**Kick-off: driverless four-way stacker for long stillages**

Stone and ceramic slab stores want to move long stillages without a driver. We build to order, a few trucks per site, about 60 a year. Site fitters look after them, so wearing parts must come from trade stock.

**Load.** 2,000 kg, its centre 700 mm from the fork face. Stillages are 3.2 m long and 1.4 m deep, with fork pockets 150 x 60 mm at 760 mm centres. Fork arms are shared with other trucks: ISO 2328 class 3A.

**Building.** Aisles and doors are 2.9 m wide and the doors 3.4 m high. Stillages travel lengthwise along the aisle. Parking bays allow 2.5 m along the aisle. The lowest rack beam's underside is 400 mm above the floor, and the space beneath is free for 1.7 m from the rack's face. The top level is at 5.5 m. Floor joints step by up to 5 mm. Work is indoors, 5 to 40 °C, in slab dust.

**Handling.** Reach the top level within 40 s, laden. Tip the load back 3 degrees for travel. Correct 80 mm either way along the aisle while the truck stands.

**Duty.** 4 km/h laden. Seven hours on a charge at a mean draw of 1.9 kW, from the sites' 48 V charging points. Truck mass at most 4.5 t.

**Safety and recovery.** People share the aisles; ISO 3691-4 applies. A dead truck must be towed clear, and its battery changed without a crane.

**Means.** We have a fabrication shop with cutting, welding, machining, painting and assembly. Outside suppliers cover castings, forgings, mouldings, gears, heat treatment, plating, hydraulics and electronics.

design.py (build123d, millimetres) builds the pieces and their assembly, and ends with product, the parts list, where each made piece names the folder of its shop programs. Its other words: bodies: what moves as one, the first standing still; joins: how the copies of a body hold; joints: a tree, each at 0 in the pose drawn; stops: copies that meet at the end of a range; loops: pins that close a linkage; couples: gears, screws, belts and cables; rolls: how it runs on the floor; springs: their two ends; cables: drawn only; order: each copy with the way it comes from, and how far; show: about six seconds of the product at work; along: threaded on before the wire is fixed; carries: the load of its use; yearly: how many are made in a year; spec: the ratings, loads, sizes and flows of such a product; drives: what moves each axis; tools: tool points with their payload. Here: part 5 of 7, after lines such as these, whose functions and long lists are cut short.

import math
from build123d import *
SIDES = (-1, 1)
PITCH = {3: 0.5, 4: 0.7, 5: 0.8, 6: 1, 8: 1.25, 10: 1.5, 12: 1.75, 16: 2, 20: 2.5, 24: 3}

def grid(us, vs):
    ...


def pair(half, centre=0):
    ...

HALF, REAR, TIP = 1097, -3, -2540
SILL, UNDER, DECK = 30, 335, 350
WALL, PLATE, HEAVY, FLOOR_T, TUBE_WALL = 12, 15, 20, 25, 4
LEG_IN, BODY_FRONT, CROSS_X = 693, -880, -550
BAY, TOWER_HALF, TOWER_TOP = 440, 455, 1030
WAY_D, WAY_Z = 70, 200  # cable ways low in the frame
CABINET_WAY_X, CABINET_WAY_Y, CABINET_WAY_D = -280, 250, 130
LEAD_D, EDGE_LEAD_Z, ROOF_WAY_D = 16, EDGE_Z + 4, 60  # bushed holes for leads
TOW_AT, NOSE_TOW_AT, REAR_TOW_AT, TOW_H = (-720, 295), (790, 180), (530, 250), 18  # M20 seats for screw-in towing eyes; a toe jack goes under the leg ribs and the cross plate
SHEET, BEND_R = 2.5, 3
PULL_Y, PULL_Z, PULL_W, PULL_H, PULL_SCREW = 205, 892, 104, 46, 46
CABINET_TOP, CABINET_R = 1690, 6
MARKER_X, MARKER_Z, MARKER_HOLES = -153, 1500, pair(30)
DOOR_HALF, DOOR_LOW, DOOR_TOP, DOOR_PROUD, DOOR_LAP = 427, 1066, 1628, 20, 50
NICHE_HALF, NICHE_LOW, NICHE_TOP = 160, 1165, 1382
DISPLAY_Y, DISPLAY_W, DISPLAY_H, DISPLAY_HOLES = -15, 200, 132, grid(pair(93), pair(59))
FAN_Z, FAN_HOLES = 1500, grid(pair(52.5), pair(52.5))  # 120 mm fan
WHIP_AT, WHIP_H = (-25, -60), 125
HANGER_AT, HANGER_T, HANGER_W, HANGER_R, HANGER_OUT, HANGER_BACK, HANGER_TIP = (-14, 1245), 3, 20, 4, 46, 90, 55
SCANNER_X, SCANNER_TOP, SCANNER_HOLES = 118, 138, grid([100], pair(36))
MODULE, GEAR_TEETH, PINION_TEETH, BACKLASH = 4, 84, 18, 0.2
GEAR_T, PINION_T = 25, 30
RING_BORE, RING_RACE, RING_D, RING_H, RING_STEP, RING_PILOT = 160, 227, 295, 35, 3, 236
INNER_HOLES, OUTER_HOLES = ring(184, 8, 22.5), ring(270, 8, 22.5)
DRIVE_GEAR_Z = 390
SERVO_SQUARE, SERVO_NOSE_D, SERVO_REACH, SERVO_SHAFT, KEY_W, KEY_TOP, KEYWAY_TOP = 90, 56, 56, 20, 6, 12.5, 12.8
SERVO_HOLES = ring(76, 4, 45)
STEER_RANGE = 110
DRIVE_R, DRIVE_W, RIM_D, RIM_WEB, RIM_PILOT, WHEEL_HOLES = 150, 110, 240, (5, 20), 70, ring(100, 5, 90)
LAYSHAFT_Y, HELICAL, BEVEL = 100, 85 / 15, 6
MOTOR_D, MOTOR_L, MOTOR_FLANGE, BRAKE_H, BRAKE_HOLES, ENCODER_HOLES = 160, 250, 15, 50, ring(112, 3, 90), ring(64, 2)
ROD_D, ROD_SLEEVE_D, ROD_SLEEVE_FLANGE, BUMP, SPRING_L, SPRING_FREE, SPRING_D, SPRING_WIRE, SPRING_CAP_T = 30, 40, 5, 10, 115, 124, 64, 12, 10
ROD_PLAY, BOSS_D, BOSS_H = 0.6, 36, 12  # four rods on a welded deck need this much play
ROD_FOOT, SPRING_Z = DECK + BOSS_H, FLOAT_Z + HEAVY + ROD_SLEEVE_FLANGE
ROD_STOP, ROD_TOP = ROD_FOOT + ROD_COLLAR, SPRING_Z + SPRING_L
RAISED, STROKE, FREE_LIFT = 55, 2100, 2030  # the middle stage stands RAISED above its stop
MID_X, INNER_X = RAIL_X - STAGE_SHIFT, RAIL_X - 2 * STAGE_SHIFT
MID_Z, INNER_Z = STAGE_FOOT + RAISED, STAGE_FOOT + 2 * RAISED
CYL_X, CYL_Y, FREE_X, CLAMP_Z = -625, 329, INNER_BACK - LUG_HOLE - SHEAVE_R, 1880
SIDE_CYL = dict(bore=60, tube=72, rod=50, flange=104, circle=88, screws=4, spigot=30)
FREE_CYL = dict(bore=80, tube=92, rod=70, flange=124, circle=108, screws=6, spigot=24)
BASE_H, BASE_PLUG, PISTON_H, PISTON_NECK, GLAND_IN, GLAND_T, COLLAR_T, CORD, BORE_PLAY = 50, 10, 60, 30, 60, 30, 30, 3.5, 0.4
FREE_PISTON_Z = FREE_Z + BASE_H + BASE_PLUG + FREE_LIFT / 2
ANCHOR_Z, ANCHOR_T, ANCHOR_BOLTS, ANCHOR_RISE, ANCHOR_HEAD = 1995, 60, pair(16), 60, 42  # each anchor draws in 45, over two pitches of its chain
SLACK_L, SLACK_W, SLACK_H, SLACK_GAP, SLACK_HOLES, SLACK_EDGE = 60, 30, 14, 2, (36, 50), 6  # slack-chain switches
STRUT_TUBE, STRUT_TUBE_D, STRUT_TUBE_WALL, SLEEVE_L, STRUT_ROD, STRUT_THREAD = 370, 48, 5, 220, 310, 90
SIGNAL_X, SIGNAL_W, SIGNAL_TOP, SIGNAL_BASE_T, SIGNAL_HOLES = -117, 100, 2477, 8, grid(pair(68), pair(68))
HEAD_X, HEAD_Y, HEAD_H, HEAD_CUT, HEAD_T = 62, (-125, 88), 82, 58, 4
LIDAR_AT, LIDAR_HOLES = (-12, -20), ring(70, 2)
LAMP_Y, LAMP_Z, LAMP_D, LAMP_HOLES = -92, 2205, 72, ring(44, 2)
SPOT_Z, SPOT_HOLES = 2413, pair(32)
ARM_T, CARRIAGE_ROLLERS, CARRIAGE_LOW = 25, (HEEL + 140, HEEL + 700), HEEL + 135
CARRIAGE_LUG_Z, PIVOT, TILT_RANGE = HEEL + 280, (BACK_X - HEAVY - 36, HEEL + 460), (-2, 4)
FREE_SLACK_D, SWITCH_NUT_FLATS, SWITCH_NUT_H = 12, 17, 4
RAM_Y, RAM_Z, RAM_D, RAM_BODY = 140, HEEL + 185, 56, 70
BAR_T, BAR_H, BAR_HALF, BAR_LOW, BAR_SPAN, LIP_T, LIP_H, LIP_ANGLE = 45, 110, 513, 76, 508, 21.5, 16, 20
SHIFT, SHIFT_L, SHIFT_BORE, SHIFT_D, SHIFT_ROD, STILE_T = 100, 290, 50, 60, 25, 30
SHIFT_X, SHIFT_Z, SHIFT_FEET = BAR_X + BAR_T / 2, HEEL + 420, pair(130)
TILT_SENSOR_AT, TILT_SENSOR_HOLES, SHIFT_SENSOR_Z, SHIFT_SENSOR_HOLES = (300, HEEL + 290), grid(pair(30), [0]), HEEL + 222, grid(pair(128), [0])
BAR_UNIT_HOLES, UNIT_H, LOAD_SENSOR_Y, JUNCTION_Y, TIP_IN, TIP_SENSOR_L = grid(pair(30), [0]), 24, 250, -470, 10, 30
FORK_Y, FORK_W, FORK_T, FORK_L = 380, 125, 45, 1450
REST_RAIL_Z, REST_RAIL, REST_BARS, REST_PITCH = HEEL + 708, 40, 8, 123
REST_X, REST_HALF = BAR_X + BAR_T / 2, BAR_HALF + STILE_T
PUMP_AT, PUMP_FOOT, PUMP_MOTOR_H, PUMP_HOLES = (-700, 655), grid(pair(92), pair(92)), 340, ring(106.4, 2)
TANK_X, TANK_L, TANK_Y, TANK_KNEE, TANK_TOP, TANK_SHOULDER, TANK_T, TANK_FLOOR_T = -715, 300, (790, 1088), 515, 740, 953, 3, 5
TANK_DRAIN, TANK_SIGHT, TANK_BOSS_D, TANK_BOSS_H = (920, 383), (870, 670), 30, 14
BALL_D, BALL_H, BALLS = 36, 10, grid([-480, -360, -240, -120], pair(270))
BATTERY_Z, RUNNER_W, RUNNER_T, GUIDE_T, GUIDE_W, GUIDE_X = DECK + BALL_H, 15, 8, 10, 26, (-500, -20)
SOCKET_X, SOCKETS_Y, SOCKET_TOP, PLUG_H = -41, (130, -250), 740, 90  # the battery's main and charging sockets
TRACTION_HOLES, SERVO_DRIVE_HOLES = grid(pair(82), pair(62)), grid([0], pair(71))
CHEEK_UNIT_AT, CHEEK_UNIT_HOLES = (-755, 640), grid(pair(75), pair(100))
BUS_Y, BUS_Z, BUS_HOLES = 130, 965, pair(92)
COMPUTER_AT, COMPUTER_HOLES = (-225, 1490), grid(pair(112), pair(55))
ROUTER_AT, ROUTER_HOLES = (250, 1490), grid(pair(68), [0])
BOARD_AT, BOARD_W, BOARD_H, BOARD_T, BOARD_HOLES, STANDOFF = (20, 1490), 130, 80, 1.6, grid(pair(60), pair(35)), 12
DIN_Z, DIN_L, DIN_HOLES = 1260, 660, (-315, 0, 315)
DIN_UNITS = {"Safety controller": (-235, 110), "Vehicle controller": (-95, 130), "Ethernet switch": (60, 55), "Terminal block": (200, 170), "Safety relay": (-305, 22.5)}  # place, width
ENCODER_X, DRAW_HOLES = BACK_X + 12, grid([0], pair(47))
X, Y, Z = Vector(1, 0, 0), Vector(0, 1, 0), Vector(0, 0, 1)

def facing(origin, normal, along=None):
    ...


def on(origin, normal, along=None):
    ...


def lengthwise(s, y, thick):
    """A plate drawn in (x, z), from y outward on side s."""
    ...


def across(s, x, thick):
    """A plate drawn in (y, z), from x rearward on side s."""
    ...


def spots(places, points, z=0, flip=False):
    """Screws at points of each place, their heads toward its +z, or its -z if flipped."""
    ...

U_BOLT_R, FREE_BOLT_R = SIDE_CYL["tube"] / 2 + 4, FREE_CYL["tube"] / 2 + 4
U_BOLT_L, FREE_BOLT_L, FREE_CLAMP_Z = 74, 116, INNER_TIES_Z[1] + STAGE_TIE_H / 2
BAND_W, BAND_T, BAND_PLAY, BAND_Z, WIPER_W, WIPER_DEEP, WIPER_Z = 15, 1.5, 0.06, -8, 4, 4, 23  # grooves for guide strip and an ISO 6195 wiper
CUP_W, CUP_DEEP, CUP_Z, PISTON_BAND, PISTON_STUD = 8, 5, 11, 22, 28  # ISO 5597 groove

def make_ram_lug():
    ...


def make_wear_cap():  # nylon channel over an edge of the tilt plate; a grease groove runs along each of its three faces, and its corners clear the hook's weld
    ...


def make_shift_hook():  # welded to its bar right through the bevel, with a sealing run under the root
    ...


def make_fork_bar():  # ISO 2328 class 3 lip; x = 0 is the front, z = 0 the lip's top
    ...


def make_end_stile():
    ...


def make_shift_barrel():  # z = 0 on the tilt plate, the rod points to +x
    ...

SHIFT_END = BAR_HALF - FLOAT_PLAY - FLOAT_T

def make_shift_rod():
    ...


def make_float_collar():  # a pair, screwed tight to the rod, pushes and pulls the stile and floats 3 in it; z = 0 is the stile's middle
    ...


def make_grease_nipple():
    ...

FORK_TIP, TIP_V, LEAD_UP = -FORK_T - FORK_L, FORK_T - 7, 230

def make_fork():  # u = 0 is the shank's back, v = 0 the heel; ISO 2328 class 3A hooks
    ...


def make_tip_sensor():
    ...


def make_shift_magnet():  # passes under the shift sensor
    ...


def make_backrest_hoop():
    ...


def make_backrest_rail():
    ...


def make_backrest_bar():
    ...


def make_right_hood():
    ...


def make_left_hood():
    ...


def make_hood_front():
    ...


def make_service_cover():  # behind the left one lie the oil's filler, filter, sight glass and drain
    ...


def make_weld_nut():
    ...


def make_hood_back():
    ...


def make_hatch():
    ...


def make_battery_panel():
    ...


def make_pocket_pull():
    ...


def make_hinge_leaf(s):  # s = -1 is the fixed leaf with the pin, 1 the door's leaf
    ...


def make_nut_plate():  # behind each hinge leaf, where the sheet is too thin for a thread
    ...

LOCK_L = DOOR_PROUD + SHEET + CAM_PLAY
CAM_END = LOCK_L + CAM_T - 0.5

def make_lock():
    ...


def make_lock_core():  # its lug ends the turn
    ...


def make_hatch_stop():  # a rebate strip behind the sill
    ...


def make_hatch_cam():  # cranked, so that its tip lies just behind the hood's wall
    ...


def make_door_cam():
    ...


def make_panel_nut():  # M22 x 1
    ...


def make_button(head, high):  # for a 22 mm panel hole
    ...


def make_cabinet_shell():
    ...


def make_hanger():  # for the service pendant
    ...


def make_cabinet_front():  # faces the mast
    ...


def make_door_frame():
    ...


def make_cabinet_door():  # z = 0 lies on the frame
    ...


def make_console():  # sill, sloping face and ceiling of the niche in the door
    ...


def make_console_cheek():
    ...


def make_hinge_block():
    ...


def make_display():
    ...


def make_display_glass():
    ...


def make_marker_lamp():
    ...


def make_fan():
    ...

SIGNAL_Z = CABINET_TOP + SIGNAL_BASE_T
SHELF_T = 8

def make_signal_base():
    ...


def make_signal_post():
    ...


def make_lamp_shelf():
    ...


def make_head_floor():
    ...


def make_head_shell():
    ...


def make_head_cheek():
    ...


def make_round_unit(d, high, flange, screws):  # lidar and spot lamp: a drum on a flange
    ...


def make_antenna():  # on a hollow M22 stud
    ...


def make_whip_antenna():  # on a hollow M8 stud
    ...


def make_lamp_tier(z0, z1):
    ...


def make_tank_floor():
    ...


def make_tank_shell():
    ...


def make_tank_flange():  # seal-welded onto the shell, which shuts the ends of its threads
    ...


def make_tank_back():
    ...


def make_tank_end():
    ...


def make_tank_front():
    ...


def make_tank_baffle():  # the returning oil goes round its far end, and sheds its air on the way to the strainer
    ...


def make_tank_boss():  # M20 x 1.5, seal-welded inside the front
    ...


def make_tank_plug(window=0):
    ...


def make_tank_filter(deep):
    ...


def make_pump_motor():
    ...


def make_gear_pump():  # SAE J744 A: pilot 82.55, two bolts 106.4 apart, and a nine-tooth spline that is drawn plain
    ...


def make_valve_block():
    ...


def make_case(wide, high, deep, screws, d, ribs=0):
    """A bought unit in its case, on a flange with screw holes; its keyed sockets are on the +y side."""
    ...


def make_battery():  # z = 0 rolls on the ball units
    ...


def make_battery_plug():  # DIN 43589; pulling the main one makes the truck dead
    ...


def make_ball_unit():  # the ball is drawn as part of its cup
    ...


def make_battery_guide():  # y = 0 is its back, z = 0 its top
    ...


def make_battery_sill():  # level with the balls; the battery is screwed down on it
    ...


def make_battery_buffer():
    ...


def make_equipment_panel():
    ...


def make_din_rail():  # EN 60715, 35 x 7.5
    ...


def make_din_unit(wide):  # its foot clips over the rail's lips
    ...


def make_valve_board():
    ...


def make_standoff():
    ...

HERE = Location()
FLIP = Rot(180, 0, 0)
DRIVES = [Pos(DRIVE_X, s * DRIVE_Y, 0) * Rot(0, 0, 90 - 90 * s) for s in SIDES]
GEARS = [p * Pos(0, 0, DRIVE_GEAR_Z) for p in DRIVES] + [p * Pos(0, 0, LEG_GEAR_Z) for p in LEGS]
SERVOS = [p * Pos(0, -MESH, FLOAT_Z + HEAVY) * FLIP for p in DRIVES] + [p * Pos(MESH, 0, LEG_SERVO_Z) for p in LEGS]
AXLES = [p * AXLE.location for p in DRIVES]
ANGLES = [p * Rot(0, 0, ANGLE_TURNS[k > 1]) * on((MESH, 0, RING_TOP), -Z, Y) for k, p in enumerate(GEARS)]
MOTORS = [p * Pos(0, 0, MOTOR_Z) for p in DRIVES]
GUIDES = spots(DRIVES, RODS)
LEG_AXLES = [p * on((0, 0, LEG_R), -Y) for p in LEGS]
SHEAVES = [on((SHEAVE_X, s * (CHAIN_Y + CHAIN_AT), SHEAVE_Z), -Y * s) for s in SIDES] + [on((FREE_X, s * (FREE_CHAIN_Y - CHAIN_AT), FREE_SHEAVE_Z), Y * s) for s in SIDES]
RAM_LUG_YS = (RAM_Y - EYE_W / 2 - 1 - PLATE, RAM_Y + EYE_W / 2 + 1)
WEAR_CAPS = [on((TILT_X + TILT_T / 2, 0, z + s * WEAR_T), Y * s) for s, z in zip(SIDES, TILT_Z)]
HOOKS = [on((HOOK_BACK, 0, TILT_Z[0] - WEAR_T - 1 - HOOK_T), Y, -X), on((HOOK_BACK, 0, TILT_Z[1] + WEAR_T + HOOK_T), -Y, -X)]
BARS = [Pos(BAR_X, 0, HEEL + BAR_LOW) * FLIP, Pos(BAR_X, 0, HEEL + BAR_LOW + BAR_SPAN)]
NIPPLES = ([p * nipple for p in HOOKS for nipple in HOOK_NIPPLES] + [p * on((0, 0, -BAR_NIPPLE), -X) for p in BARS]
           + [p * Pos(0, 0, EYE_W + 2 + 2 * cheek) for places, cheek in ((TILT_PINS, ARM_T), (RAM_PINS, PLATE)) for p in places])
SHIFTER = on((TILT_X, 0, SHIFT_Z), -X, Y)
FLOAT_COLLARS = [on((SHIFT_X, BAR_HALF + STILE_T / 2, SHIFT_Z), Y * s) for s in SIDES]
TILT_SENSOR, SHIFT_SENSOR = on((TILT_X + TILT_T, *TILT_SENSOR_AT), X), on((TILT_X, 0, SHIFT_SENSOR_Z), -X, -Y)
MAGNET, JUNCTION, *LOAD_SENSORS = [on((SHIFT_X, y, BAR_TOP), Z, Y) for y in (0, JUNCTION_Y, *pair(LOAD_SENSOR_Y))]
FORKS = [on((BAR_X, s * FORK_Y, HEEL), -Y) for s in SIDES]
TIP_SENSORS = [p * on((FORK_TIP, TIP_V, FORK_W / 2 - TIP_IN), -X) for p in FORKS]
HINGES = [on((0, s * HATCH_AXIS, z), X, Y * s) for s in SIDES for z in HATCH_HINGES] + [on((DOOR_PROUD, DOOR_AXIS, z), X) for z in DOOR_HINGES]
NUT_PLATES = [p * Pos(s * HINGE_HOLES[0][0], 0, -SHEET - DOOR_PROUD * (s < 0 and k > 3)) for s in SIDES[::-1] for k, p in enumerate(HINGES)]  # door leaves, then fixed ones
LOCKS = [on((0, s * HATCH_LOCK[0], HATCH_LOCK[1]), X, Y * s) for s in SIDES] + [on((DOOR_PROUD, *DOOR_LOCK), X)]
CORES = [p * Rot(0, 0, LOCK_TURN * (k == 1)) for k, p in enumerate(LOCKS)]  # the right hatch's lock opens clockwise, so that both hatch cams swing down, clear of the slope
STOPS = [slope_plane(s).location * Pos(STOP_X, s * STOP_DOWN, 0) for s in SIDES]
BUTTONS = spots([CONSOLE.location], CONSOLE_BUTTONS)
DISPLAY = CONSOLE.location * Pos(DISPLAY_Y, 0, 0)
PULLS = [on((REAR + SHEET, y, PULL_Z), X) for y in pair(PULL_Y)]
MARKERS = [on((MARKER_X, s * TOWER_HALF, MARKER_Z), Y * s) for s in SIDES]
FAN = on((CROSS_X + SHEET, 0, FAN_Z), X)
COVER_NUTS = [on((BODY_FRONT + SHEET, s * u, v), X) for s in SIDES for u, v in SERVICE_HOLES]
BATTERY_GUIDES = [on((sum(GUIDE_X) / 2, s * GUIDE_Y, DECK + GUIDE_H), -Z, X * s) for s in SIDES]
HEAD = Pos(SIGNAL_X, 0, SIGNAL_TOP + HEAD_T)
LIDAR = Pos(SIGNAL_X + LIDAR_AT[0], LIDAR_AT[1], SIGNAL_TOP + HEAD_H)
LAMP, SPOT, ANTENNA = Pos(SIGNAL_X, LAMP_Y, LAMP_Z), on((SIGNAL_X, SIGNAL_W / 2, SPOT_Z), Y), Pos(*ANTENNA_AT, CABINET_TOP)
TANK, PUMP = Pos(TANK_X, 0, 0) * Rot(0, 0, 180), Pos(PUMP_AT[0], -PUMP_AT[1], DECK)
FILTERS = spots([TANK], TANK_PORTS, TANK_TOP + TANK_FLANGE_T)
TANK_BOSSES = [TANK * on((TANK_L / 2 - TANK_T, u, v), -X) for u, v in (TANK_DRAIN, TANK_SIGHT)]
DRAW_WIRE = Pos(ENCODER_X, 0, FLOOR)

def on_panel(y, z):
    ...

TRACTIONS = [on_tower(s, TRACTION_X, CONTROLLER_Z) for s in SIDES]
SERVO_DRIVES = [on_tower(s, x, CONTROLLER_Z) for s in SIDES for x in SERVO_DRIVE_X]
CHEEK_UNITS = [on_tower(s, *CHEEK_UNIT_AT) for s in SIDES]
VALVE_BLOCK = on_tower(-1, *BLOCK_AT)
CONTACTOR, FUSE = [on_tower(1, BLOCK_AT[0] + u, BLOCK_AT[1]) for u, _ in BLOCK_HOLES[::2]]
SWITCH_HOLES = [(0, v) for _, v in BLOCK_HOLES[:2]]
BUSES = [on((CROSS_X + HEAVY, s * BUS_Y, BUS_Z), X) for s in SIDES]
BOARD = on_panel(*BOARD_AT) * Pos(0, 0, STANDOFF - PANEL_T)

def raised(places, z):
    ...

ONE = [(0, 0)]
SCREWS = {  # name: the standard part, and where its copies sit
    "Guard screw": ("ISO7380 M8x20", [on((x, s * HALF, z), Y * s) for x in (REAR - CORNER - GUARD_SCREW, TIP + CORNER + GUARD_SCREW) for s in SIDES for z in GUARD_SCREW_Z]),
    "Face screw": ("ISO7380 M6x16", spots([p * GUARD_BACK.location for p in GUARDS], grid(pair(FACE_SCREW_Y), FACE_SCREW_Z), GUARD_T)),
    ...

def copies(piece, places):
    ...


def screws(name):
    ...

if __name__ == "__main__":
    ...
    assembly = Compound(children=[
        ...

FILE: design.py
        *copies(make_ram_lug(), [Pos(PIVOT[0], 0, RAM_Z) * lengthwise(s, y, PLATE) for s in SIDES for y in RAM_LUG_YS]),  # Ram lug
        *copies(make_wear_cap(), WEAR_CAPS),  # Wear cap
        SHIFTER * make_shift_barrel(),  # Shift barrel-1
        on((SHIFT_X, 0, SHIFT_Z), Y) * make_shift_rod(),  # Shift rod-1
        *copies(make_float_collar(), FLOAT_COLLARS),  # Float collar
        TILT_SENSOR * make_case(44, 40, UNIT_H, TILT_SENSOR_HOLES, 5),  # Tilt sensor-1
        SHIFT_SENSOR * make_case(236, 20, 36, SHIFT_SENSOR_HOLES, 5),  # Shift sensor-1
        MAGNET * make_shift_magnet(),  # Shift magnet-1
        JUNCTION * make_case(44, 26, UNIT_H, BAR_UNIT_HOLES, 5),  # Fork junction-1
        *copies(make_case(44, 26, UNIT_H, BAR_UNIT_HOLES, 5), LOAD_SENSORS),  # Load sensor
        *copies(make_fork_bar(), BARS),  # Fork bar
        *copies(make_shift_hook(), HOOKS),  # Shift hook
        *copies(make_grease_nipple(), NIPPLES),  # Grease nipple
        *copies(make_end_stile(), [Pos(REST_X, 0, 0) * lengthwise(s, BAR_HALF, STILE_T) for s in SIDES]),  # End stile
        *copies(make_fork(), FORKS),  # Fork
        *copies(make_tip_sensor(), TIP_SENSORS),  # Tip sensor
        on((REST_X, 0, 0), X) * make_backrest_hoop(),  # Backrest hoop-1
        on((REST_X, 0, REST_RAIL_Z + REST_RAIL / 2), Y) * make_backrest_rail(),  # Backrest rail-1
        *copies(make_backrest_bar(), [Pos(REST_X, (k - (REST_BARS - 1) / 2) * REST_PITCH, REST_RAIL_Z + REST_RAIL) for k in range(REST_BARS)]),  # Backrest bar
        HERE * make_left_hood(),  # Left hood-1
        HERE * make_right_hood(),  # Right hood-1
        *copies(make_hood_front(), [across(s, BODY_FRONT, SHEET) for s in SIDES]),  # Hood front
        *copies(make_weld_nut(), COVER_NUTS),  # Weld nut
        *copies(make_service_cover(), [across(s, BODY_FRONT - SHEET, SHEET) for s in SIDES]),  # Service cover
        *copies(make_hood_back(), [across(s, -SHEET, SHEET) for s in SIDES]),  # Hood back
        *copies(make_hatch(), [across(s, -SHEET, SHEET) for s in SIDES]),  # Hatch
        across(1, REAR, SHEET) * make_battery_panel(),  # Battery panel-1
        *copies(make_pocket_pull(), PULLS),  # Pocket pull
        *copies(make_hinge_leaf(-1), HINGES),  # Fixed leaf
        *copies(make_hinge_leaf(1), HINGES),  # Door leaf
        *copies(make_hinge_block(), raised(HINGES[4:], -DOOR_PROUD)),  # Hinge block
        *copies(make_nut_plate(), NUT_PLATES),  # Nut plate
        *copies(make_lock(), LOCKS),  # Lock
        *copies(make_lock_core(), CORES),  # Lock core
        *copies(make_hatch_stop(), [across(s, -2 * SHEET, SHEET) for s in SIDES]),  # Hatch stop
        *copies(make_hatch_cam(), LOCKS[:2]),  # Hatch cam
        LOCKS[2] * make_door_cam(),  # Door cam-1
        *copies(make_button(40, 34), STOPS),  # Stop button
        *copies(make_button(24, 23), BUTTONS),  # Console button
        *copies(make_panel_nut(), raised(LOCKS + STOPS + BUTTONS + [ANTENNA], -SHEET - 5)),  # Panel nut
        HERE * make_cabinet_shell(),  # Cabinet shell-1
        across(1, CROSS_X, SHEET) * make_cabinet_front(),  # Cabinet front-1
        across(1, -SHEET, SHEET) * make_door_frame(),  # Door frame-1
        on((0, 0, 0), X) * make_cabinet_door(),  # Cabinet door-1
        HERE * make_console(),  # Console-1
        *copies(make_console_cheek(), [lengthwise(s, NICHE_HALF, SHEET) for s in SIDES]),  # Console cheek
        DISPLAY * make_display(),  # Display-1
        DISPLAY * make_display_glass(),  # Display glass-1
        *copies(make_marker_lamp(), MARKERS),  # Marker lamp
        FAN * make_fan(),  # Fan-1
        ANTENNA * make_antenna(),  # Antenna-1
        Pos(*WHIP_AT, CABINET_TOP) * make_whip_antenna(),  # Whip antenna-1
        Pos(HANGER_AT[0], TOWER_HALF, HANGER_AT[1]) * make_hanger(),  # Hanger-1
        Pos(SIGNAL_X, 0, CABINET_TOP) * make_signal_base(),  # Signal base-1
        Pos(SIGNAL_X, 0, SIGNAL_Z) * make_signal_post(),  # Signal post-1
        Pos(SIGNAL_X, 0, LAMP_Z - SHELF_T) * make_lamp_shelf(),  # Lamp shelf-1
        Pos(SIGNAL_X, 0, SIGNAL_TOP) * make_head_floor(),  # Head floor-1
        HEAD * make_head_shell(),  # Head shell-1
        *copies(make_head_cheek(), [HEAD * across(1, x, SHEET) for x in (-HEAD_X, HEAD_X - SHEET)]),  # Head cheek
        LIDAR * make_round_unit(56, 62, 82, LIDAR_HOLES),  # Navigation lidar-1
        SPOT * make_round_unit(48, 100, 76, grid([0], SPOT_HOLES)),  # Spot lamp-1
        LAMP * make_lamp_tier(0, 40),  # Lamp base-1
        LAMP * make_lamp_tier(40, 145),  # Green lamp tier-1
        LAMP * make_lamp_tier(145, 250),  # Blue lamp tier-1
        TANK * Pos(0, 0, DECK) * make_tank_floor(),  # Tank floor-1
        TANK * make_tank_shell(),  # Tank shell-1
        TANK * Pos(0, 0, TANK_TOP) * make_tank_flange(),  # Tank flange-1
        TANK * lengthwise(1, TANK_Y[0], TANK_T) * make_tank_back(),  # Tank back-1
        TANK * across(1, -TANK_L / 2, TANK_T) * make_tank_end(),  # Tank end-1
        TANK * across(1, TANK_L / 2 - TANK_T, TANK_T) * make_tank_front(),  # Tank front-1
        TANK * across(1, -TANK_T / 2, TANK_T) * make_tank_baffle(),  # Tank baffle-1
        *copies(make_tank_boss(), TANK_BOSSES),  # Tank boss
        TANK_BOSSES[0] * Pos(0, 0, -TANK_T) * FLIP * make_tank_plug(),  # Drain plug-1
        TANK_BOSSES[1] * Pos(0, 0, -TANK_T) * FLIP * make_tank_plug(16),  # Sight glass-1
        FILTERS[1] * make_tank_filter(350),  # Return filter-1
        FILTERS[0] * make_tank_filter(375),  # Suction strainer-1
        PUMP * make_pump_motor(),  # Pump motor-1
        PUMP * Pos(0, 0, PUMP_MOTOR_H) * make_gear_pump(),  # Gear pump-1
        VALVE_BLOCK * make_valve_block(),  # Valve block-1
        *copies(make_ball_unit(), spots([HERE], BALLS, DECK)),  # Ball unit
        *copies(make_battery_guide(), BATTERY_GUIDES),  # Battery guide
        Pos(0, 0, DECK) * make_battery_sill(),  # Battery sill-1
        *copies(make_battery_buffer(), [on((CROSS_X + HEAVY, s * 250, 450), X) for s in SIDES]),  # Battery buffer
        Pos(0, 0, BATTERY_Z) * make_battery(),  # Battery-1
        *copies(make_battery_plug(), [Pos(SOCKET_X, y, SOCKET_TOP) for y in SOCKETS_Y]),  # Battery plug
        *copies(make_case(144, 140, 62, TRACTION_HOLES, 6, 7), TRACTIONS),  # Traction controller
        *copies(make_case(96, 112, 48, SERVO_DRIVE_HOLES, 6, 5), SERVO_DRIVES),  # Steering drive
        CHEEK_UNITS[0] * make_case(170, 172, 72, CHEEK_UNIT_HOLES, 6, 9),  # Pump controller-1
        CHEEK_UNITS[1] * make_case(170, 172, 72, CHEEK_UNIT_HOLES, 6, 9),  # DC converter-1
        CONTACTOR * make_case(64, 78, 80, SWITCH_HOLES, 8),  # Main contactor-1
        FUSE * make_case(44, 78, 50, SWITCH_HOLES, 8),  # Main fuse-1
        *copies(make_case(160, 40, 50, grid(BUS_HOLES, [0]), 6), BUSES),  # Bus block
        DRAW_WIRE * make_case(100, 64, 100, DRAW_HOLES, 6),  # Height encoder-1
        HERE * make_equipment_panel(),  # Equipment panel-1
        on_panel(*COMPUTER_AT) * make_case(204, 140, 66, COMPUTER_HOLES, 5, 11),  # Computer-1
        on_panel(*ROUTER_AT) * make_case(118, 90, 40, ROUTER_HOLES, 5),  # Router-1
        on_panel(0, DIN_Z) * make_din_rail(),  # DIN rail-1
        on_panel(DIN_UNITS["Safety controller"][0], DIN_Z) * make_din_unit(DIN_UNITS["Safety controller"][1]),  # Safety controller-1

        on_panel(DIN_UNITS["Vehicle controller"][0], DIN_Z) * make_din_unit(DIN_UNITS["Vehicle controller"][1]),  # Vehicle controller-1
        on_panel(DIN_UNITS["Ethernet switch"][0], DIN_Z) * make_din_unit(DIN_UNITS["Ethernet switch"][1]),  # Ethernet switch-1
        on_panel(DIN_UNITS["Terminal block"][0], DIN_Z) * make_din_unit(DIN_UNITS["Terminal block"][1]),  # Terminal block-1
        on_panel(DIN_UNITS["Safety relay"][0], DIN_Z) * make_din_unit(DIN_UNITS["Safety relay"][1]),  # Safety relay-1
        *copies(make_standoff(), spots([BOARD], BOARD_HOLES, -STANDOFF)),  # Standoff
        BOARD * make_valve_board(),  # Valve board-1
        *screws("Guard screw"),  # Guard screw
        *screws("Face screw"),  # Face screw
        *screws("Bracket screw"),  # Bracket screw
        *screws("Scanner screw"),  # Scanner screw
        *screws("Edge screw"),  # Edge screw
        *screws("Charger screw"),  # Charger screw
        *screws("Strap screw"),  # Strap screw
        *screws("Motor screw"),  # Motor screw
        *screws("Turntable screw"),  # Turntable screw
        *screws("Ring screw"),  # Ring screw
        *screws("Drive servo screw"),  # Drive servo screw
        *screws("Leg servo screw"),  # Leg servo screw
        *screws("Angle screw"),  # Angle screw
        *screws("Cap screw"),  # Cap screw
        *screws("Wheel bolt"),  # Wheel bolt
        *screws("Brake screw"),  # Brake screw
        *screws("Encoder screw"),  # Encoder screw
        *screws("Spring screw"),  # Spring screw
        *screws("Axle screw"),  # Axle screw
        *screws("Module screw"),  # Module screw
        *screws("Foot screw"),  # Foot screw
        *screws("Pad screw"),  # Pad screw
        *screws("Side gland screw"),  # Side gland screw
        *screws("Free gland screw"),  # Free gland screw
        *screws("Rod screw"),  # Rod screw
        *screws("Crosshead screw"),  # Crosshead screw
        *screws("Keeper screw"),  # Keeper screw
        *screws("Carriage stop screw"),  # Carriage stop screw
        *screws("Main switch screw"),  # Main switch screw
        *screws("Clamp screw"),  # Clamp screw
        *screws("Anchor bolt"),  # Anchor bolt
        *screws("Shoe screw"),  # Shoe screw
        *screws("Ram screw"),  # Ram screw
        *screws("Pin screw"),  # Pin screw
        *screws("Sheave pin screw"),  # Sheave pin screw
        *screws("Crosshead pin screw"),  # Crosshead pin screw
        *screws("Carriage unit screw"),  # Carriage unit screw
        *screws("Wear screw"),  # Wear screw
        *screws("Shift screw"),  # Shift screw
        *screws("Shift rod screw"),  # Shift rod screw
        *screws("Plate unit screw"),  # Plate unit screw
        *screws("Bar unit screw"),  # Bar unit screw
        *screws("Fork screw"),  # Fork screw
        *screws("Backrest bolt"),  # Backrest bolt
        *screws("Hood screw"),  # Hood screw
        *screws("Cleat screw"),  # Cleat screw
        *screws("Cover screw"),  # Cover screw
        *screws("Panel screw"),  # Panel screw
        *screws("Pull screw"),  # Pull screw
        *screws("Hinge screw"),  # Hinge screw
        *screws("Hinge block screw"),  # Hinge block screw
        *screws("Cam screw"),  # Cam screw
        *screws("Display screw"),  # Display screw
        *screws("Shell screw"),  # Shell screw
        *screws("Signal screw"),  # Signal screw
        *screws("Lamp screw"),  # Lamp screw
        *screws("Sensor screw"),  # Sensor screw
        *screws("Tank screw"),  # Tank screw
        *screws("Filter screw"),  # Filter screw
        *screws("Pump screw"),  # Pump screw
        *screws("Valve block screw"),  # Valve block screw
        *screws("Switchgear screw"),  # Switchgear screw
        *screws("Controller screw"),  # Controller screw
        *screws("Bus screw"),  # Bus screw
        *screws("Draw-wire screw"),  # Draw-wire screw
        *screws("Battery screw"),  # Battery screw
        *screws("Battery stop screw"),  # Battery stop screw
        *screws("Panel foot screw"),  # Panel foot screw
        *screws("Computer screw"),  # Computer screw
        *screws("Rail screw"),  # Rail screw
        *screws("Board screw"),  # Board screw
    ])


# ---- What each piece is
def made(material, finish, *names):
    return {name: {"folder": name.lower().replace(" ", "_"), "material": material, "finish": finish} for name in names}


def bought(what, finish, grams=None, **more):
    return {"bought": what, "finish": finish, **({"grams": grams} if grams else {}), **more}


def threads(points, d, depth, plane=Plane.XY, male=False, pitch=None):
    at = lambda u, v, z: list(plane.from_local_coords((u, v, z)))
    return [{"male": male, "d": d, "pitch": pitch or PITCH[d], "from": at(u, v, 0), "to": at(u, v, -depth)} for u, v in points]


def above(z):
    return Plane.XY.offset(z)


def below(z=0):
    return facing((0, 0, z), -Z)


S355, S235, DC01, C45, CRMO = "structural steel S355", "mild steel S235", "steel DC01", "steel C45", "alloy steel 42CrMo4"
RED, BLACK, GREY = "#cf1f26 paint", "#232628 paint", "#b4b7b3 paint"
DARK, ALLOY = "#1c1d1f plastic", "#9da3a8 paint"
GEARBOX = "helical-bevel drive gearbox 34:1, 800 N m, with taper roller bearings, oil bath and lip seals"
TRACTION_MOTOR = "traction motor 48 V 3 kW 3000 rpm, 9.5 N m, with thermistor"
SLEWING_RING = "sealed crossed-roller slewing ring bearing 160 x 295 x 38"
SERVO = "servo 48 V 750 W with 50:1 planetary gearbox and absolute encoder, "
BRAKE = "spring-applied brake 24 V 16 N m with latching hand release"
ANGLE_ENCODER = "multi-turn safety absolute encoder 24 V 2 W, PL d, with a nylon pinion of module 4"
MAST_ROLLER = "sealed mast roller bearing 55 x 139.4 x 31"
TILT_CYLINDER, SHIFT_CYLINDER = "double-acting hydraulic trunnion cylinder 56/32 x 29, 210 bar", "double-acting hydraulic cylinder 50/25 x 200, 210 bar"
SAFETY_SCANNER, SIGNAL_LAMP, PANEL_DISPLAY = "safety laser scanner 275 deg 24 V 4 W", "LED signal tower lamp 24 V 6 W with buzzer", "7 inch touch display 24 V 8 W in a die-cast bezel"
SERVO_THREADS, SHAFT_THREAD = threads(SERVO_HOLES, 6, 14), threads(ONE, 8, 15, above(SERVO_REACH + PINION_T - 0.5))
BUTTON_THREAD = threads(ONE, 22, 14, male=True, pitch=1)

PIECES = {
    **made(S355, BLACK, "Cross plate", "Mast floor", "Rear floor", "Bulkhead", "Mast cheek", "Inner wall", "Side wall", "Front plate", "Nose plate", "Leg rib", "Leg sole", "Rear wall", "Battery shelf",
           "Top plate", "Module pad", "Roof beam", "Float plate", "Module plate", "Turntable", "Wheel web", "Outer rail", "Mast sill", "Top shelf", "Strut lug", "Mast elbow", "Mast brace", "Mast foot",
           "Mast pad", "Anchor block", "Left stage rail", "Right stage rail", "Carriage stop", "Stage head", "Sheave lug", "Inner tie", "Chain lug", "Cylinder seat", "Cylinder saddle", "Roller stub", "Rod boss", "Servo bracket", "Side cylinder base", "Side barrel", "Side collar",
           "Free cylinder base", "Free barrel", "Free collar", "Crosshead", "Carriage arm", "Carriage plate", "Tilt plate", "Tilt lug", "Fork bar", "Shift hook", "End stile", "Leg hub",
           "Tow boss", "Pivot cheek", "Trunnion block", "Ram lug"),
    **made("ductile iron", BLACK, "Drive rim"),
    **made(S235, BLACK, "Cabinet post", "Cleat", "Panel tab", "Scanner bracket", "Top band", "Middle tie", "Low tie", "Stage tie", "Clamp plate", "Clamp saddle", "Backrest hoop",
           "Backrest rail", "Backrest bar", "Hinge block", "Signal base", "Signal post", "Lamp shelf", "Head floor", "Tank floor", "Tank shell", "Tank flange", "Tank back", "Tank end", "Head shell",
           "Tank front", "Tank baffle", "Tank boss", "Guard frame", "Conduit", "Chain keeper", "Battery guide", "Battery sill"),
    **made(DC01, BLACK, "Head cheek"),
    **made(S355, RED, "Tower top"),
    **made(S235, RED, "Guard panel", "Guard wall", "Guard roof", "Guard lip", "Hanger"),
    **made(DC01, RED, "Left hood", "Right hood", "Hood front", "Service cover", "Hood back", "Hatch", "Hatch stop", "Battery panel", "Cabinet shell", "Cabinet front", "Door frame", "Cabinet door", "Console", "Console cheek"),
    **made(S355, GREY, "Clevis", "Strut tube", "Strut sleeve", "Strut rod", "Strut shoe", "Shoe lug"),
    **made(S235, "zinc steel", "End cap", "Spring cap", "Axle cap", "Bearing spacer", "Equipment panel", "Nut plate", "Mast shim"),
    **made(DC01, "zinc steel", "Guard shim"),
    **made(S355, "zinc steel", "Hatch cam", "Door cam", "Float collar"),
    **made(CRMO, "blackened steel", "Steering gear", "Steering pinion", "Leg axle", "Side piston", "Free piston"),
    **made(CRMO, "blackened steel", "Strut pin", "Sheave pin", "Crosshead pin", "Tilt pin", "Ram pin"),
    **made(C45, "chrome", "Guide rod"),
    **made("hardened shaft steel", "chrome", "Side piston rod", "Free piston rod"),
    **made(C45, "blackened steel", "Sheave"),
    **made("ductile iron", "blackened steel", "Side gland", "Free gland"),
    **made(S355, BLACK, "Guide sleeve"),
    **made("phosphor bronze", "bronze", "Thrust pad"),
    **made("spring steel", "blackened steel", "Wheel spring"),
    **made("PA6", "#d9d4c3 plastic", "Wear cap"),
    **made("aluminium 5052-H32", "aluminium", "Rating plate"),
    **made("FR4", "green plastic", "Valve board"),
    "Scanner": bought(SAFETY_SCANNER, "#e8c21a paint", 520, threads=threads(SCANNER_HOLES, 5, 9, above(SCANNER_TOP))),
    "Scanner optic": bought(SAFETY_SCANNER, DARK, 150),
    "Side safety edge": bought("rubber safety edge on its rail, 25 x 34 x 1885", "#2f3234 rubber", 1700),
    "Rear safety edge": bought("rubber safety edge on its rail, 25 x 34 x 1744", "#2f3234 rubber", 1600),
    "Charging plate": bought("insulating plate for two charging contacts", "#17a566 plastic", 1000),
    "Charging pad": bought("copper charging contact 150 A with M10 stud", "copper", 210, threads=threads(ONE, 10, 24, male=True)),
    "Charging nut": {"bought": "ISO4032 M10"},
    **{name: bought(f"ribbed nylon cable bush for a hole of {d}", DARK, grams) for name, d, grams in (("Cable bush", WAY_D, 9), ("Large cable bush", CABINET_WAY_D, 17), ("Small cable bush", LEAD_D, 1), ("Roof cable bush", ROOF_WAY_D, 8))},
    **{f"{wall} edging": bought(f"self-adhesive rubber edge strip, {long} long", "black rubber", round(long / 20)) for wall, long in (("Bulkhead", 965), ("Cheek", 535), ("Rib", 750), ("Shelf", 330))},
    "Static strap": bought("conductive rubber earthing strap", "black rubber", 30),
    "Tow plug": {"bought": "ISO4026 M20x12"},
    "Mast dowel": {"bought": "ISO2338 12x45"},
    "Module dowel": {"bought": "ISO2338 12x35"},
    "Cable clip": bought("bond-on nylon cable saddle 20 x 11", DARK, 4),
    "Conduit bush": bought("ribbed nylon end bush for square tube 16 x 1.5", DARK, 1),
    "Angle encoder": bought(ANGLE_ENCODER, "#e8c21a paint", 320),
    "Angle pinion": bought(ANGLE_ENCODER, "#d9d4c3 plastic", 70),
    "Slewing inner ring": bought(SLEWING_RING, "steel", 5600),
    "Slewing outer ring": bought(SLEWING_RING, "steel", 7200, threads=threads(OUTER_HOLES, 10, 23, above(RING_H + RING_STEP))),
    "Drive steering servo": bought(SERVO + "in line", DARK, 6200, threads=SERVO_THREADS),
    "Drive servo shaft": bought(SERVO + "in line", "steel", 600, threads=SHAFT_THREAD),
    "Leg steering servo": bought(SERVO + "right-angle", DARK, 7400, threads=SERVO_THREADS),
    "Leg servo shaft": bought(SERVO + "right-angle", "steel", 600, threads=SHAFT_THREAD),
    "Gearbox case": bought(GEARBOX, "#4a4f55 paint", 36000, threads=threads(INNER_HOLES, 10, 18, above(DRIVE_GEAR_Z))),
    "Gearbox pinion": bought(GEARBOX, "steel", 550),
    "Gearbox layshaft": bought(GEARBOX, "steel", 4500),
    "Gearbox axle": bought(GEARBOX, "steel", 6800, threads=threads(WHEEL_HOLES, 12, 20, above(RIM_WEB[1] + 20))),
    "Drive tyre": bought("polyurethane tread 300 x 110 on a core of 240, 93 Shore A", "#a5641e plastic", 3400),
    "Leg tyre": bought("polyurethane tread 200 x 80 on a core of 160, 93 Shore A", "#a5641e plastic", 1100),
    "Traction stator": bought(TRACTION_MOTOR, ALLOY, 17000, threads=threads(BRAKE_HOLES, 6, 13, above(MOTOR_L))),
    "Traction rotor": bought(TRACTION_MOTOR, "steel", 8500),
    "Brake": bought(BRAKE, "zinc steel", 3000, threads=threads(ENCODER_HOLES, 4, 9, above(BRAKE_H))),
    "Brake disc": bought(BRAKE, "blackened steel", 300),
    "Traction encoder": bought("hollow-shaft safety encoder 1024 lines 24 V, PL d, with two outputs", DARK, 200),
    "Bearing inner ring": bought("sealed ball bearing 6208-2RS", "steel", 160),
    "Bearing outer ring": bought("sealed ball bearing 6208-2RS", "steel", 210),
    "Roller inner ring": bought(MAST_ROLLER, "steel", 600),
    "Roller outer ring": bought(MAST_ROLLER, "steel", 2300),
    "U-bolt": bought("U-bolt M8 for 72 mm pipe", "zinc steel", 105, threads=threads(grid(pair(U_BOLT_R), [0]), 8, 25, above(U_BOLT_L), True)),
    "Large U-bolt": bought("U-bolt M8 for 92 mm pipe", "zinc steel", 150, threads=threads(grid(pair(FREE_BOLT_R), [0]), 8, 25, above(FREE_BOLT_L), True)),
    "U-bolt nut": {"bought": "ISO7040 M8"},
    "Anchor nut": {"bought": "ISO4032 M16"},
    "Anchor lock nut": {"bought": "ISO4032 M16"},
    "Strut nut": {"bought": "ISO4035 M24"},
    "Standoff": {"bought": f"STANDOFF M3x{STANDOFF}"},
    "Lifting eye": bought("grade 10 eye bolt M12, 750 kg in any direction", "zinc steel", 180, threads=threads(ONE, 12, 19, male=True)),
    "Bleed screw": bought("sealed bleed screw M6", "zinc steel", 5, threads=threads(ONE, 6, 12, male=True)),
    "Slack chain switch": bought("inductive safety switch 24 V, PL d, 60 x 30 x 14, range 5", "#e8c21a plastic", 70, threads=threads(grid(SLACK_HOLES, [0]), 5, SLACK_H, above(SLACK_H / 2))),
    "Free chain switch": bought("inductive safety switch 24 V, PL d, M12 x 1, range 4", "steel", 40, threads=threads(ONE, FREE_SLACK_D, SLACK_L, male=True, pitch=1)),
    "Switch nut": bought("panel nut M12 x 1", "zinc steel", 4, threads=threads(ONE, FREE_SLACK_D, SWITCH_NUT_H, above(SWITCH_NUT_H), pitch=1)),
    "Burst valve": bought("hose-burst valve 35 l/min in a sealed M16 x 1.5 stud coupling", "zinc steel", 90, threads=threads(ONE, 16, 12, male=True, pitch=1.5)),
    "Hose clamp": bought("twin hose clamp DIN 3015-3 size 2 for 17 mm, with spacer and cover plate", "#1f7a45 plastic", 85),
    "Guide bush": bought("graphite-filled wrapped bronze bush ISO 3547 30 x 34 x 30", "bronze", 50),
    "Sheave bush": bought("graphite-plugged bronze bush ISO 4379 25 x 32 x 40", "bronze", 100),
    "Pivot bush": bought("bronze bush ISO 4379 35 x 41 x 40 with grease grooves", "bronze", 125),
    "Eye bush": bought("bronze bush ISO 4379 25 x 32 x 40 with grease grooves", "bronze", 105),
    "Trunnion bush": bought("graphite-plugged bronze bush ISO 4379 25 x 32 x 20", "bronze", 50),
    "Pad shim": bought("shim ring DIN 988 26 x 37 x 0.5", "steel", 2),
    "Grease nipple": bought("grease nipple DIN 71412 A M6", "zinc steel", 4, threads=threads(ONE, 6, 6, male=True)),
    "Chain anchor": bought("leaf chain anchor LH1234, M16 x 110", "blackened steel", 380, threads=threads(ONE, 16, ANCHOR_RISE + ARM_T + 24, above(ANCHOR_RISE), True)),
    "Long chain anchor": bought("leaf chain anchor LH1234, M16 x 145", "blackened steel", 435, threads=threads(ONE, 16, ANCHOR_RISE + ANCHOR_T + 24, above(ANCHOR_RISE), True)),
    "Tilt barrel": bought(TILT_CYLINDER, BLACK, 2400),
    "Tilt rod": bought(TILT_CYLINDER, "chrome", 1200),
    "Shift barrel": bought(SHIFT_CYLINDER, BLACK, 3900),
    "Shift rod": bought(SHIFT_CYLINDER, "chrome", 2300, threads=threads(ONE, 12, 23, above(SHIFT_END))),
    "Fork": bought("forged, proof-tested fork arm ISO 2328 class 3A, 125 x 45 x 1450, prepared for a tip sensor", BLACK, 82000, material=CRMO,
                   threads=threads([(TIP_V, FORK_W / 2 - TIP_IN)], 8, TIP_SENSOR_L + 1, Plane.YZ.offset(FORK_TIP + TIP_SENSOR_L + 1), pitch=1)),
    "Tip sensor": bought("photoelectric sensor M8 x 1, 24 V 0.5 W", "steel", 10, threads=threads(ONE, 8, TIP_SENSOR_L - 1, above(-1), True, 1)),
    "Selector valve": bought("solenoid selector valve 6/2, 24 V 20 W, with load-holding checks", "zinc steel", 2600),
    "Carriage IO module": bought("CAN IO module IP67 24 V 3 W with two safe inputs", DARK, 450),
    "Tilt sensor": bought("inclinometer 24 V 1 W, 0.05 deg", DARK, 120),
    "Shift sensor": bought("magnetostrictive position sensor 24 V 2 W, stroke 200", ALLOY, 300),
    "Shift magnet": bought("position magnet on its flange", DARK, 30),
    "Load sensor": bought("photoelectric load sensor 24 V 0.5 W", DARK, 60),
    "Fork junction": bought("passive sensor junction box IP67, four ways", DARK, 80),
    "Load camera": bought("3D time-of-flight camera 24 V 8 W", DARK, 400),
    "Pocket pull": bought("die-cast flush pocket pull 104 x 46", BLACK, 150, threads=threads(grid(pair(PULL_SCREW), [0]), 3, 4.2, below())),
    "Fixed leaf": bought("butt hinge 46 x 46", BLACK, 35),
    "Door leaf": bought("butt hinge 46 x 46", BLACK, 30),
    "Lock": bought("quarter-turn cabinet lock with detent, 22 mm", BLACK, 75, threads=threads(ONE, 22, LOCK_L - 1, male=True, pitch=1)),
    "Lock core": bought("quarter-turn cabinet lock with detent, 22 mm", "zinc steel", 35, threads=threads(ONE, 6, 12, below(-CAM_END))),
    "Panel nut": bought("panel nut M22 x 1", "zinc steel", 10, threads=threads(ONE, 22, 5, above(5), pitch=1)),
    "Weld nut": bought("hexagon weld nut DIN 929 M6", RED, 3, material=S235, threads=threads(ONE, 6, 5, above(5))),
    "Stop button": bought("emergency stop button 22 mm, two NC contacts", "#d81e1e plastic", 70, threads=BUTTON_THREAD),
    "Console button": bought("push button 22 mm, start or reset", "#55595c plastic", 45, threads=BUTTON_THREAD),
    "Display": bought(PANEL_DISPLAY, "#8f9498 paint", 600, threads=threads(DISPLAY_HOLES, 4, 6.5, below())),
    "Display glass": bought(PANEL_DISPLAY, "#eef3f8 plastic", 80),
    "Marker lamp": bought("LED side marker lamp 24 V 1 W", "#e2561a plastic", 60, threads=threads(grid([0], MARKER_HOLES), 4, 11, below())),
    "Fan": bought("fan 120 mm 24 V 4 W", DARK, 170, threads=threads(FAN_HOLES, 4, 25, below())),
    "Antenna": bought("passive 5G and Wi-Fi puck antenna", DARK, 180, threads=BUTTON_THREAD),
    "Whip antenna": bought("passive Wi-Fi whip antenna", DARK, 25, threads=threads(ONE, 8, 20, male=True)),
    "Navigation lidar": bought("navigation lidar 360 deg 24 V 8 W", "#8a1f2b plastic", 350),
    "Spot lamp": bought("LED warning spot lamp 24 V 6 W", "#6d7378 paint", 300),
    "Lamp base": bought(SIGNAL_LAMP, DARK, 150, threads=threads(LAMP_HOLES, 6, 14, below())),
    "Green lamp tier": bought(SIGNAL_LAMP, "#22e08a plastic", 140),
    "Blue lamp tier": bought(SIGNAL_LAMP, "#27465e plastic", 140),
    "Return filter": bought("tank-top return filter 10 um with down-pipe, flange seal, filler and breather", ALLOY, 1200),
    "Drain plug": bought("magnetic drain plug M20 x 1.5 with bonded seal", "zinc steel", 55, threads=threads(ONE, 20, 12, male=True, pitch=1.5)),
    "Sight glass": bought("oil sight glass M20 x 1.5 with bonded seal", "brass", 35, threads=threads(ONE, 20, 12, male=True, pitch=1.5)),
    "Suction strainer": bought("tank-top suction strainer 125 um with flange seal", ALLOY, 900),
    "Pump motor": bought("pump motor 48 V 8 kW 2400 rpm with encoder", "#4a4f55 paint", 48000, threads=threads(PUMP_HOLES, 10, 21, above(PUMP_MOTOR_H))),
    "Gear pump": bought("gear pump 10 cm3, 210 bar, SAE A", ALLOY, 4200),
    "Valve block": bought("hydraulic valve block 24 V: lift, proportional lowering, holding, auxiliary, relief 190 bar, pressure sensor", "zinc steel", 9500),
    "Battery": bought("LiFePO4 battery 48 V 315 Ah with BMS protection, thermistors, and a fuse and contactor behind its charging socket", "#3d4a57 paint", 200000),
    "Battery plug": bought("battery plug DIN 43589, 48 V, with pilot contacts", DARK, 650),
    "Ball unit": bought("press-in ball transfer unit, 22 mm ball, 120 kg", "zinc steel", 180),
    "Battery buffer": bought("self-adhesive rubber buffer 80 x 40 x 10", "black rubber", 38),
    "Traction controller": bought("AC motor controller 48 V 250 A with brake output and safe torque off", ALLOY, 2200),
    "Steering drive": bought("servo drive 48 V 60 A peak with safe torque off", ALLOY, 750),
    "Pump controller": bought("AC motor controller 48 V 450 A", ALLOY, 3600),
    "DC converter": bought("isolated converter 48 to 24 V 600 W, fused", ALLOY, 2800),
    "Main contactor": bought("safety contactor 48 V 400 A with precharge, coil 24 V", DARK, 1100),
    "Main fuse": bought("fuse 355 A in its holder, with a 20 A fused tap", DARK, 450),
    "Bus block": bought("two-pole distribution block 400 A, with branch fuses of 200, 80 and 25 A", DARK, 700),
    "Height encoder": bought("draw-wire safety encoder 7.5 m, absolute, 24 V, PL d", ALLOY, 1800),
    "Computer": bought("fanless industrial computer 24 V 45 W", ALLOY, 2200),
    "Router": bought("industrial 5G router 24 V 8 W", DARK, 450),
    "DIN rail": bought("DIN rail 35 x 7.5", "zinc steel", 220),
    "Safety controller": bought("safety controller 24 V 10 W with safe speed, angle and height monitoring and DIN rail clip", "#e8c21a plastic", 600),
    "Safety relay": bought("safety relay 24 V 2 W, two force-guided contacts 6 A, with DIN rail clip", "#e8c21a plastic", 180),
    "Vehicle controller": bought("vehicle controller 24 V 12 W with DIN rail clip", "#55595c plastic", 650),
    "Ethernet switch": bought("Ethernet switch, 8 ports, 24 V 5 W with DIN rail clip", "#2f5f9e plastic", 350),
    "Terminal block": bought("fused terminal strip 24 V with DIN rail clip", "#8f9498 plastic", 600),
    **{name: {"bought": size} for name, (size, _) in SCREWS.items()},
}
PIECES["Guide rod"]["threads"] = threads(ONE, 20, 22, above(-4), True)
PIECES["Rod boss"]["threads"] = threads(ONE, 20, BOSS_H + PLATE, above(BOSS_H))
PIECES["Tow boss"]["threads"] = threads(ONE, 20, TOW_H + WALL, above(TOW_H))
PIECES["Tank boss"]["threads"] = threads(ONE, 20, TANK_BOSS_H + TANK_T, above(TANK_BOSS_H), pitch=1.5)
for kind, size in (("Side", SIDE_CYL), ("Free", FREE_CYL)):
    bore, rod = size["bore"], size["rod"]
    PIECES[f"{kind} piston"]["threads"] = threads(ONE, 20, PISTON_STUD - 4, above(PISTON_H + PISTON_NECK + PISTON_STUD), True)
    PIECES[f"{kind} piston rod"]["threads"] = threads(ONE, 20, PISTON_STUD + 4, below())
    PIECES[f"{kind} gland ring"] = {"bought": f"ORING {bore}x{CORD}"}
    PIECES[f"{kind} rod seal"] = bought(f"polyurethane U-cup rod seal {rod} x {rod + 2 * CUP_DEEP} x 7, 400 bar", "#2f62b5 rubber", round(rod / 9), material="rubber")
    PIECES[f"{kind} wiper"] = bought(f"polyurethane lip wiper {rod} x {rod + 2 * WIPER_DEEP} x 4", "#2f62b5 rubber", round(rod / 14), material="rubber")
    PIECES[f"{kind} rod band"] = bought(f"split fabric-resin guide band for a rod of {rod}, {BAND_W} x {BAND_T}", "#7a5a34 plastic", round(rod / 11), flexible=True)
    PIECES[f"{kind} piston band"] = bought(f"split fabric-resin guide band for a bore of {bore}, {BAND_W} x {BAND_T}", "#7a5a34 plastic", round(bore / 11), flexible=True)
PIECES["Strut rod"]["threads"] = threads(ONE, 24, STRUT_THREAD - 6, above(STRUT_ROD + STRUT_THREAD), True)
PIECES["Strut sleeve"]["threads"] = threads(ONE, 24, 70, above(SLEEVE_L))


def c(name, *numbers):
    return [f"{name}-{k}" for k in numbers or (1,)]


def lot(name, count, k=1):
    """The k-th set of so many copies."""
    return c(name, *range(count * (k - 1) + 1, count * k + 1))


def each(k, *names):
    return [f"{name}-{k}" for name in names]


def every(name):
    return lot(name, len(SCREWS[name][1]))


# ---- Bodies, joints and drives
HANDS = {1: "left", 2: "right"}
BODIES, JOINTS, COUPLES, LOOPS, STOPS_AT, MOTORISED, SPRINGS = {"frame": c("Cross plate")}, [], [], [], [], [], []


def joint(name, kind, base, place, axis, span=None, **more):
    JOINTS.append({"name": name, "type": kind, "on": base, "moves": name, "at": list(place.position), "axis": list(axis), **({"range": list(span)} if span else {}), **more})


def stop(name, at, a, b):
    STOPS_AT.append({"joint": name, "at": at, "between": [a, b]})


def drive(name, fixed, moving, rated, peak, speed, brake=True):
    MOTORISED.append({"joint": name, "by": [fixed, moving], "rated": rated, "peak": peak, "speed": speed, "brake": brake})


def steering(name, base, m, servo, shaft):
    BODIES[name + " pinion"] = [shaft, *each(m, "Steering pinion", "End cap", "Cap screw")]
    joint(name, "hinge", base, GEARS[m - 1], Z, pair(STEER_RANGE))
    joint(name + " pinion", "hinge", base, SERVOS[m - 1], Z)
    COUPLES.append({"follows": name + " pinion", "drive": name, "ratio": -GEAR_TEETH / PINION_TEETH, "between": each(m, "Steering pinion", "Steering gear")})
    BODIES[name + " encoder"] = each(m, "Angle pinion")
    joint(name + " encoder", "hinge", base, ANGLES[m - 1], Z)
    COUPLES.append({"follows": name + " encoder", "drive": name, "ratio": -GEAR_TEETH / PINION_TEETH, "between": each(m, "Angle pinion", "Steering gear")})
    drive(name, servo, shaft, 475, 950, 45, False)  # 2.4 N m x 50 x 84/18 x 0.85


for k, hand in HANDS.items():
    spring_on, steer, wheel, leg = f"{hand} suspension", f"{hand} drive steering", f"{hand} drive wheel", f"{hand} leg steering"
    BODIES[spring_on] = each(k, "Float plate", "Slewing outer ring", "Drive steering servo", "Angle encoder") + lot("Guide sleeve", 4, k) + lot("Guide bush", 8, k) + lot("Ring screw", 8, k) + lot("Drive servo screw", 4, k) + lot("Angle screw", 2, k)
    BODIES[steer] = each(k, "Gearbox case", "Steering gear", "Slewing inner ring", "Traction stator", "Brake", "Traction encoder") + lot("Motor screw", 8, k) + lot("Brake screw", 3, k) + lot("Encoder screw", 2, k)
    BODIES[wheel] = each(k, "Gearbox axle", "Drive rim", "Drive tyre") + lot("Wheel bolt", 5, k)
    BODIES[f"{hand} layshaft"] = each(k, "Gearbox layshaft")
    BODIES[f"{hand} rotor"] = each(k, "Traction rotor", "Gearbox pinion", "Brake disc")
    BODIES[leg] = (each(k, "Turntable", "Wheel web", "Leg axle") + each(k + 2, "Steering gear", "Slewing inner ring") + lot("Turntable screw", 8, k) + lot("Bearing inner ring", 4, k)
                   + lot("Bearing spacer", 2, k) + lot("Axle cap", 2, k) + lot("Axle screw", 2, k))
    joint(spring_on, "slide", "frame", MOTORS[k - 1], Z, (0, BUMP))
    stop(spring_on, 0, f"Guide sleeve-{4 * k}", f"Guide rod-{4 * k}")
    stop(spring_on, BUMP, f"Guide sleeve-{4 * k}", f"Spring cap-{4 * k}")
    steering(steer, spring_on, k, *each(k, "Drive steering servo", "Drive servo shaft"))
    steering(leg, "frame", k + 2, *each(k, "Leg steering servo", "Leg servo shaft"))
    joint(wheel, "hinge", steer, AXLES[k - 1], Y)
    joint(f"{hand} layshaft", "hinge", steer, DRIVES[k - 1] * Pos(0, LAYSHAFT_Y, 0), Z)
    joint(f"{hand} rotor", "hinge", steer, MOTORS[k - 1], Z)
    COUPLES += [{"follows": f"{hand} layshaft", "drive": wheel, "ratio": -SIDES[k - 1] * BEVEL, "between": each(k, "Gearbox layshaft", "Gearbox axle"), "unit": True},
                {"follows": f"{hand} rotor", "drive": f"{hand} layshaft", "ratio": -HELICAL, "between": each(k, "Gearbox pinion", "Gearbox layshaft"), "unit": True}]
    drive(wheel, *each(k, "Traction stator", "Traction rotor"), 295, 740, 530)  # 9.5 N m x 34 x 0.91; 5 km/h
    for w in (2 * k - 1, 2 * k):
        BODIES[f"leg wheel {w}"] = each(w, "Leg hub", "Leg tyre") + lot("Bearing outer ring", 2, w)
        joint(f"leg wheel {w}", "hinge", leg, LEG_AXLES[k - 1], Y)
    for r in range(4 * k - 4, 4 * k):
        foot = GUIDES[r].position
        SPRINGS.append({"copy": f"Wheel spring-{r + 1}", "from": [spring_on, [foot.X, foot.Y, SPRING_Z]], "to": ["frame", [foot.X, foot.Y, ROD_TOP]]})


def roller_parts(*numbers):
    return [copy for k in numbers for copy in each(k, "Roller stub", "Roller inner ring", "Pad shim", "Thrust pad")]


def anchor_parts(*numbers):
    return [copy for k in numbers for copy in each(k, "Chain lug", "Chain anchor", "Anchor nut", "Anchor lock nut")]


def cap_parts(*numbers):
    return c("End cap", *numbers) + c("Cap screw", *numbers)


STAGE_RAIL = ("Left stage rail", "Right stage rail")
BODIES["main lift"] = (each(1, *STAGE_RAIL, "Stage head") + lot("Stage tie", 3) + lot("Sheave lug", 4) + roller_parts(1, 2, 3, 4) + lot("Sheave pin", 2) + every("Sheave pin screw") + cap_parts(9, 10)
                       + [copy for k in HANDS for copy in each(k, "Side piston", "Side piston rod", "Side piston band", "Rod screw")])
BODIES["inner stage"] = (each(2, *STAGE_RAIL) + lot("Inner tie", 3) + c("Hose clamp", 3, 4, 5, 6) + c("Clamp screw", 3, 4, 5, 6) + each(3, "Burst valve", "Bleed screw") + roller_parts(5, 6, 7, 8) + anchor_parts(1, 2, 3, 4)
                         + every("Free gland screw") + lot("Carriage stop", 2) + every("Carriage stop screw") + c("U-bolt nut", 5, 6)
                         + each(1, "Cylinder seat", "Cylinder saddle", "Large U-bolt", "Free cylinder base", "Free barrel", "Free collar", "Free gland", "Free gland ring", "Free rod band", "Free rod seal", "Free wiper"))
BODIES["free ram"] = each(1, "Free piston", "Free piston rod", "Free piston band", "Crosshead", "Crosshead screw", "Crosshead pin", "Crosshead pin screw", "Chain keeper") + every("Keeper screw") + cap_parts(11)
BODIES["free lift"] = ([copy for k in HANDS for copy in each(k, "Carriage arm", "Pivot cheek", "Tilt pin", "Pin screw")] + roller_parts(9, 10, 11, 12) + anchor_parts(5, 6) + c("Grease nipple", 7, 8)
                       + lot("Trunnion block", 4) + lot("Trunnion bush", 4) + every("Ram screw") + lot("Free chain switch", 2) + lot("Switch nut", 4) + every("Carriage unit screw")
                       + each(1, "Carriage plate", "Selector valve", "Carriage IO module", "Load camera"))
BODIES["tilt"] = (each(1, "Tilt plate", "Shift barrel", "Tilt sensor", "Shift sensor") + [copy for k in HANDS for copy in each(k, "Tilt lug", "Pivot bush", "Ram pin", "Wear cap")] + lot("Ram lug", 4)
                  + c("Pin screw", 3, 4) + c("Grease nipple", 9, 10) + every("Wear screw") + every("Shift screw") + every("Plate unit screw"))
BODIES["side shift"] = ([copy for k in HANDS for copy in each(k, "Fork bar", "Shift hook", "End stile", "Float collar", "Fork", "Fork screw", "Tip sensor", "Load sensor")] + lot("Grease nipple", 6)
                        + each(1, "Shift rod", "Shift rod screw", "Shift magnet", "Fork junction", "Backrest hoop", "Backrest rail") + lot("Backrest bar", REST_BARS) + every("Backrest bolt") + every("Bar unit screw"))
MAIN_RANGE = (-RAISED, STROKE - RAISED)
joint("main lift", "slide", "frame", Pos(MID_X, 0, MID_Z), Z, MAIN_RANGE)
joint("inner stage", "slide", "main lift", Pos(INNER_X, 0, INNER_Z), Z, MAIN_RANGE)
joint("free lift", "slide", "inner stage", Pos(INNER_X, 0, CARRIAGE_ROLLERS[0]), Z, (-FREE_LIFT, 0), after={"main lift": -RAISED})
joint("free ram", "slide", "inner stage", Pos(FREE_X, 0, FREE_PISTON_Z), Z, (-FREE_LIFT / 2, 0))
joint("tilt", "hinge", "free lift", Pos(PIVOT[0], 0, PIVOT[1]), Y, TILT_RANGE)
joint("side shift", "slide", "tilt", Pos(SHIFT_X, 0, SHIFT_Z), Y, pair(SHIFT))
COUPLES += [{"follows": "inner stage", "drive": "main lift", "ratio": 1, "cable": True}, {"follows": "free ram", "drive": "free lift", "ratio": 0.5, "cable": True}]
for k, (name, base) in enumerate([(f"{hand} {kind} sheave", base) for kind, base in (("main", "main lift"), ("free", "free ram")) for hand in HANDS.values()], 1):
    BODIES[name] = c("Sheave", k) + lot("Sheave bush", 2, k)
    joint(name, "hinge", base, SHEAVES[k - 1], Y)
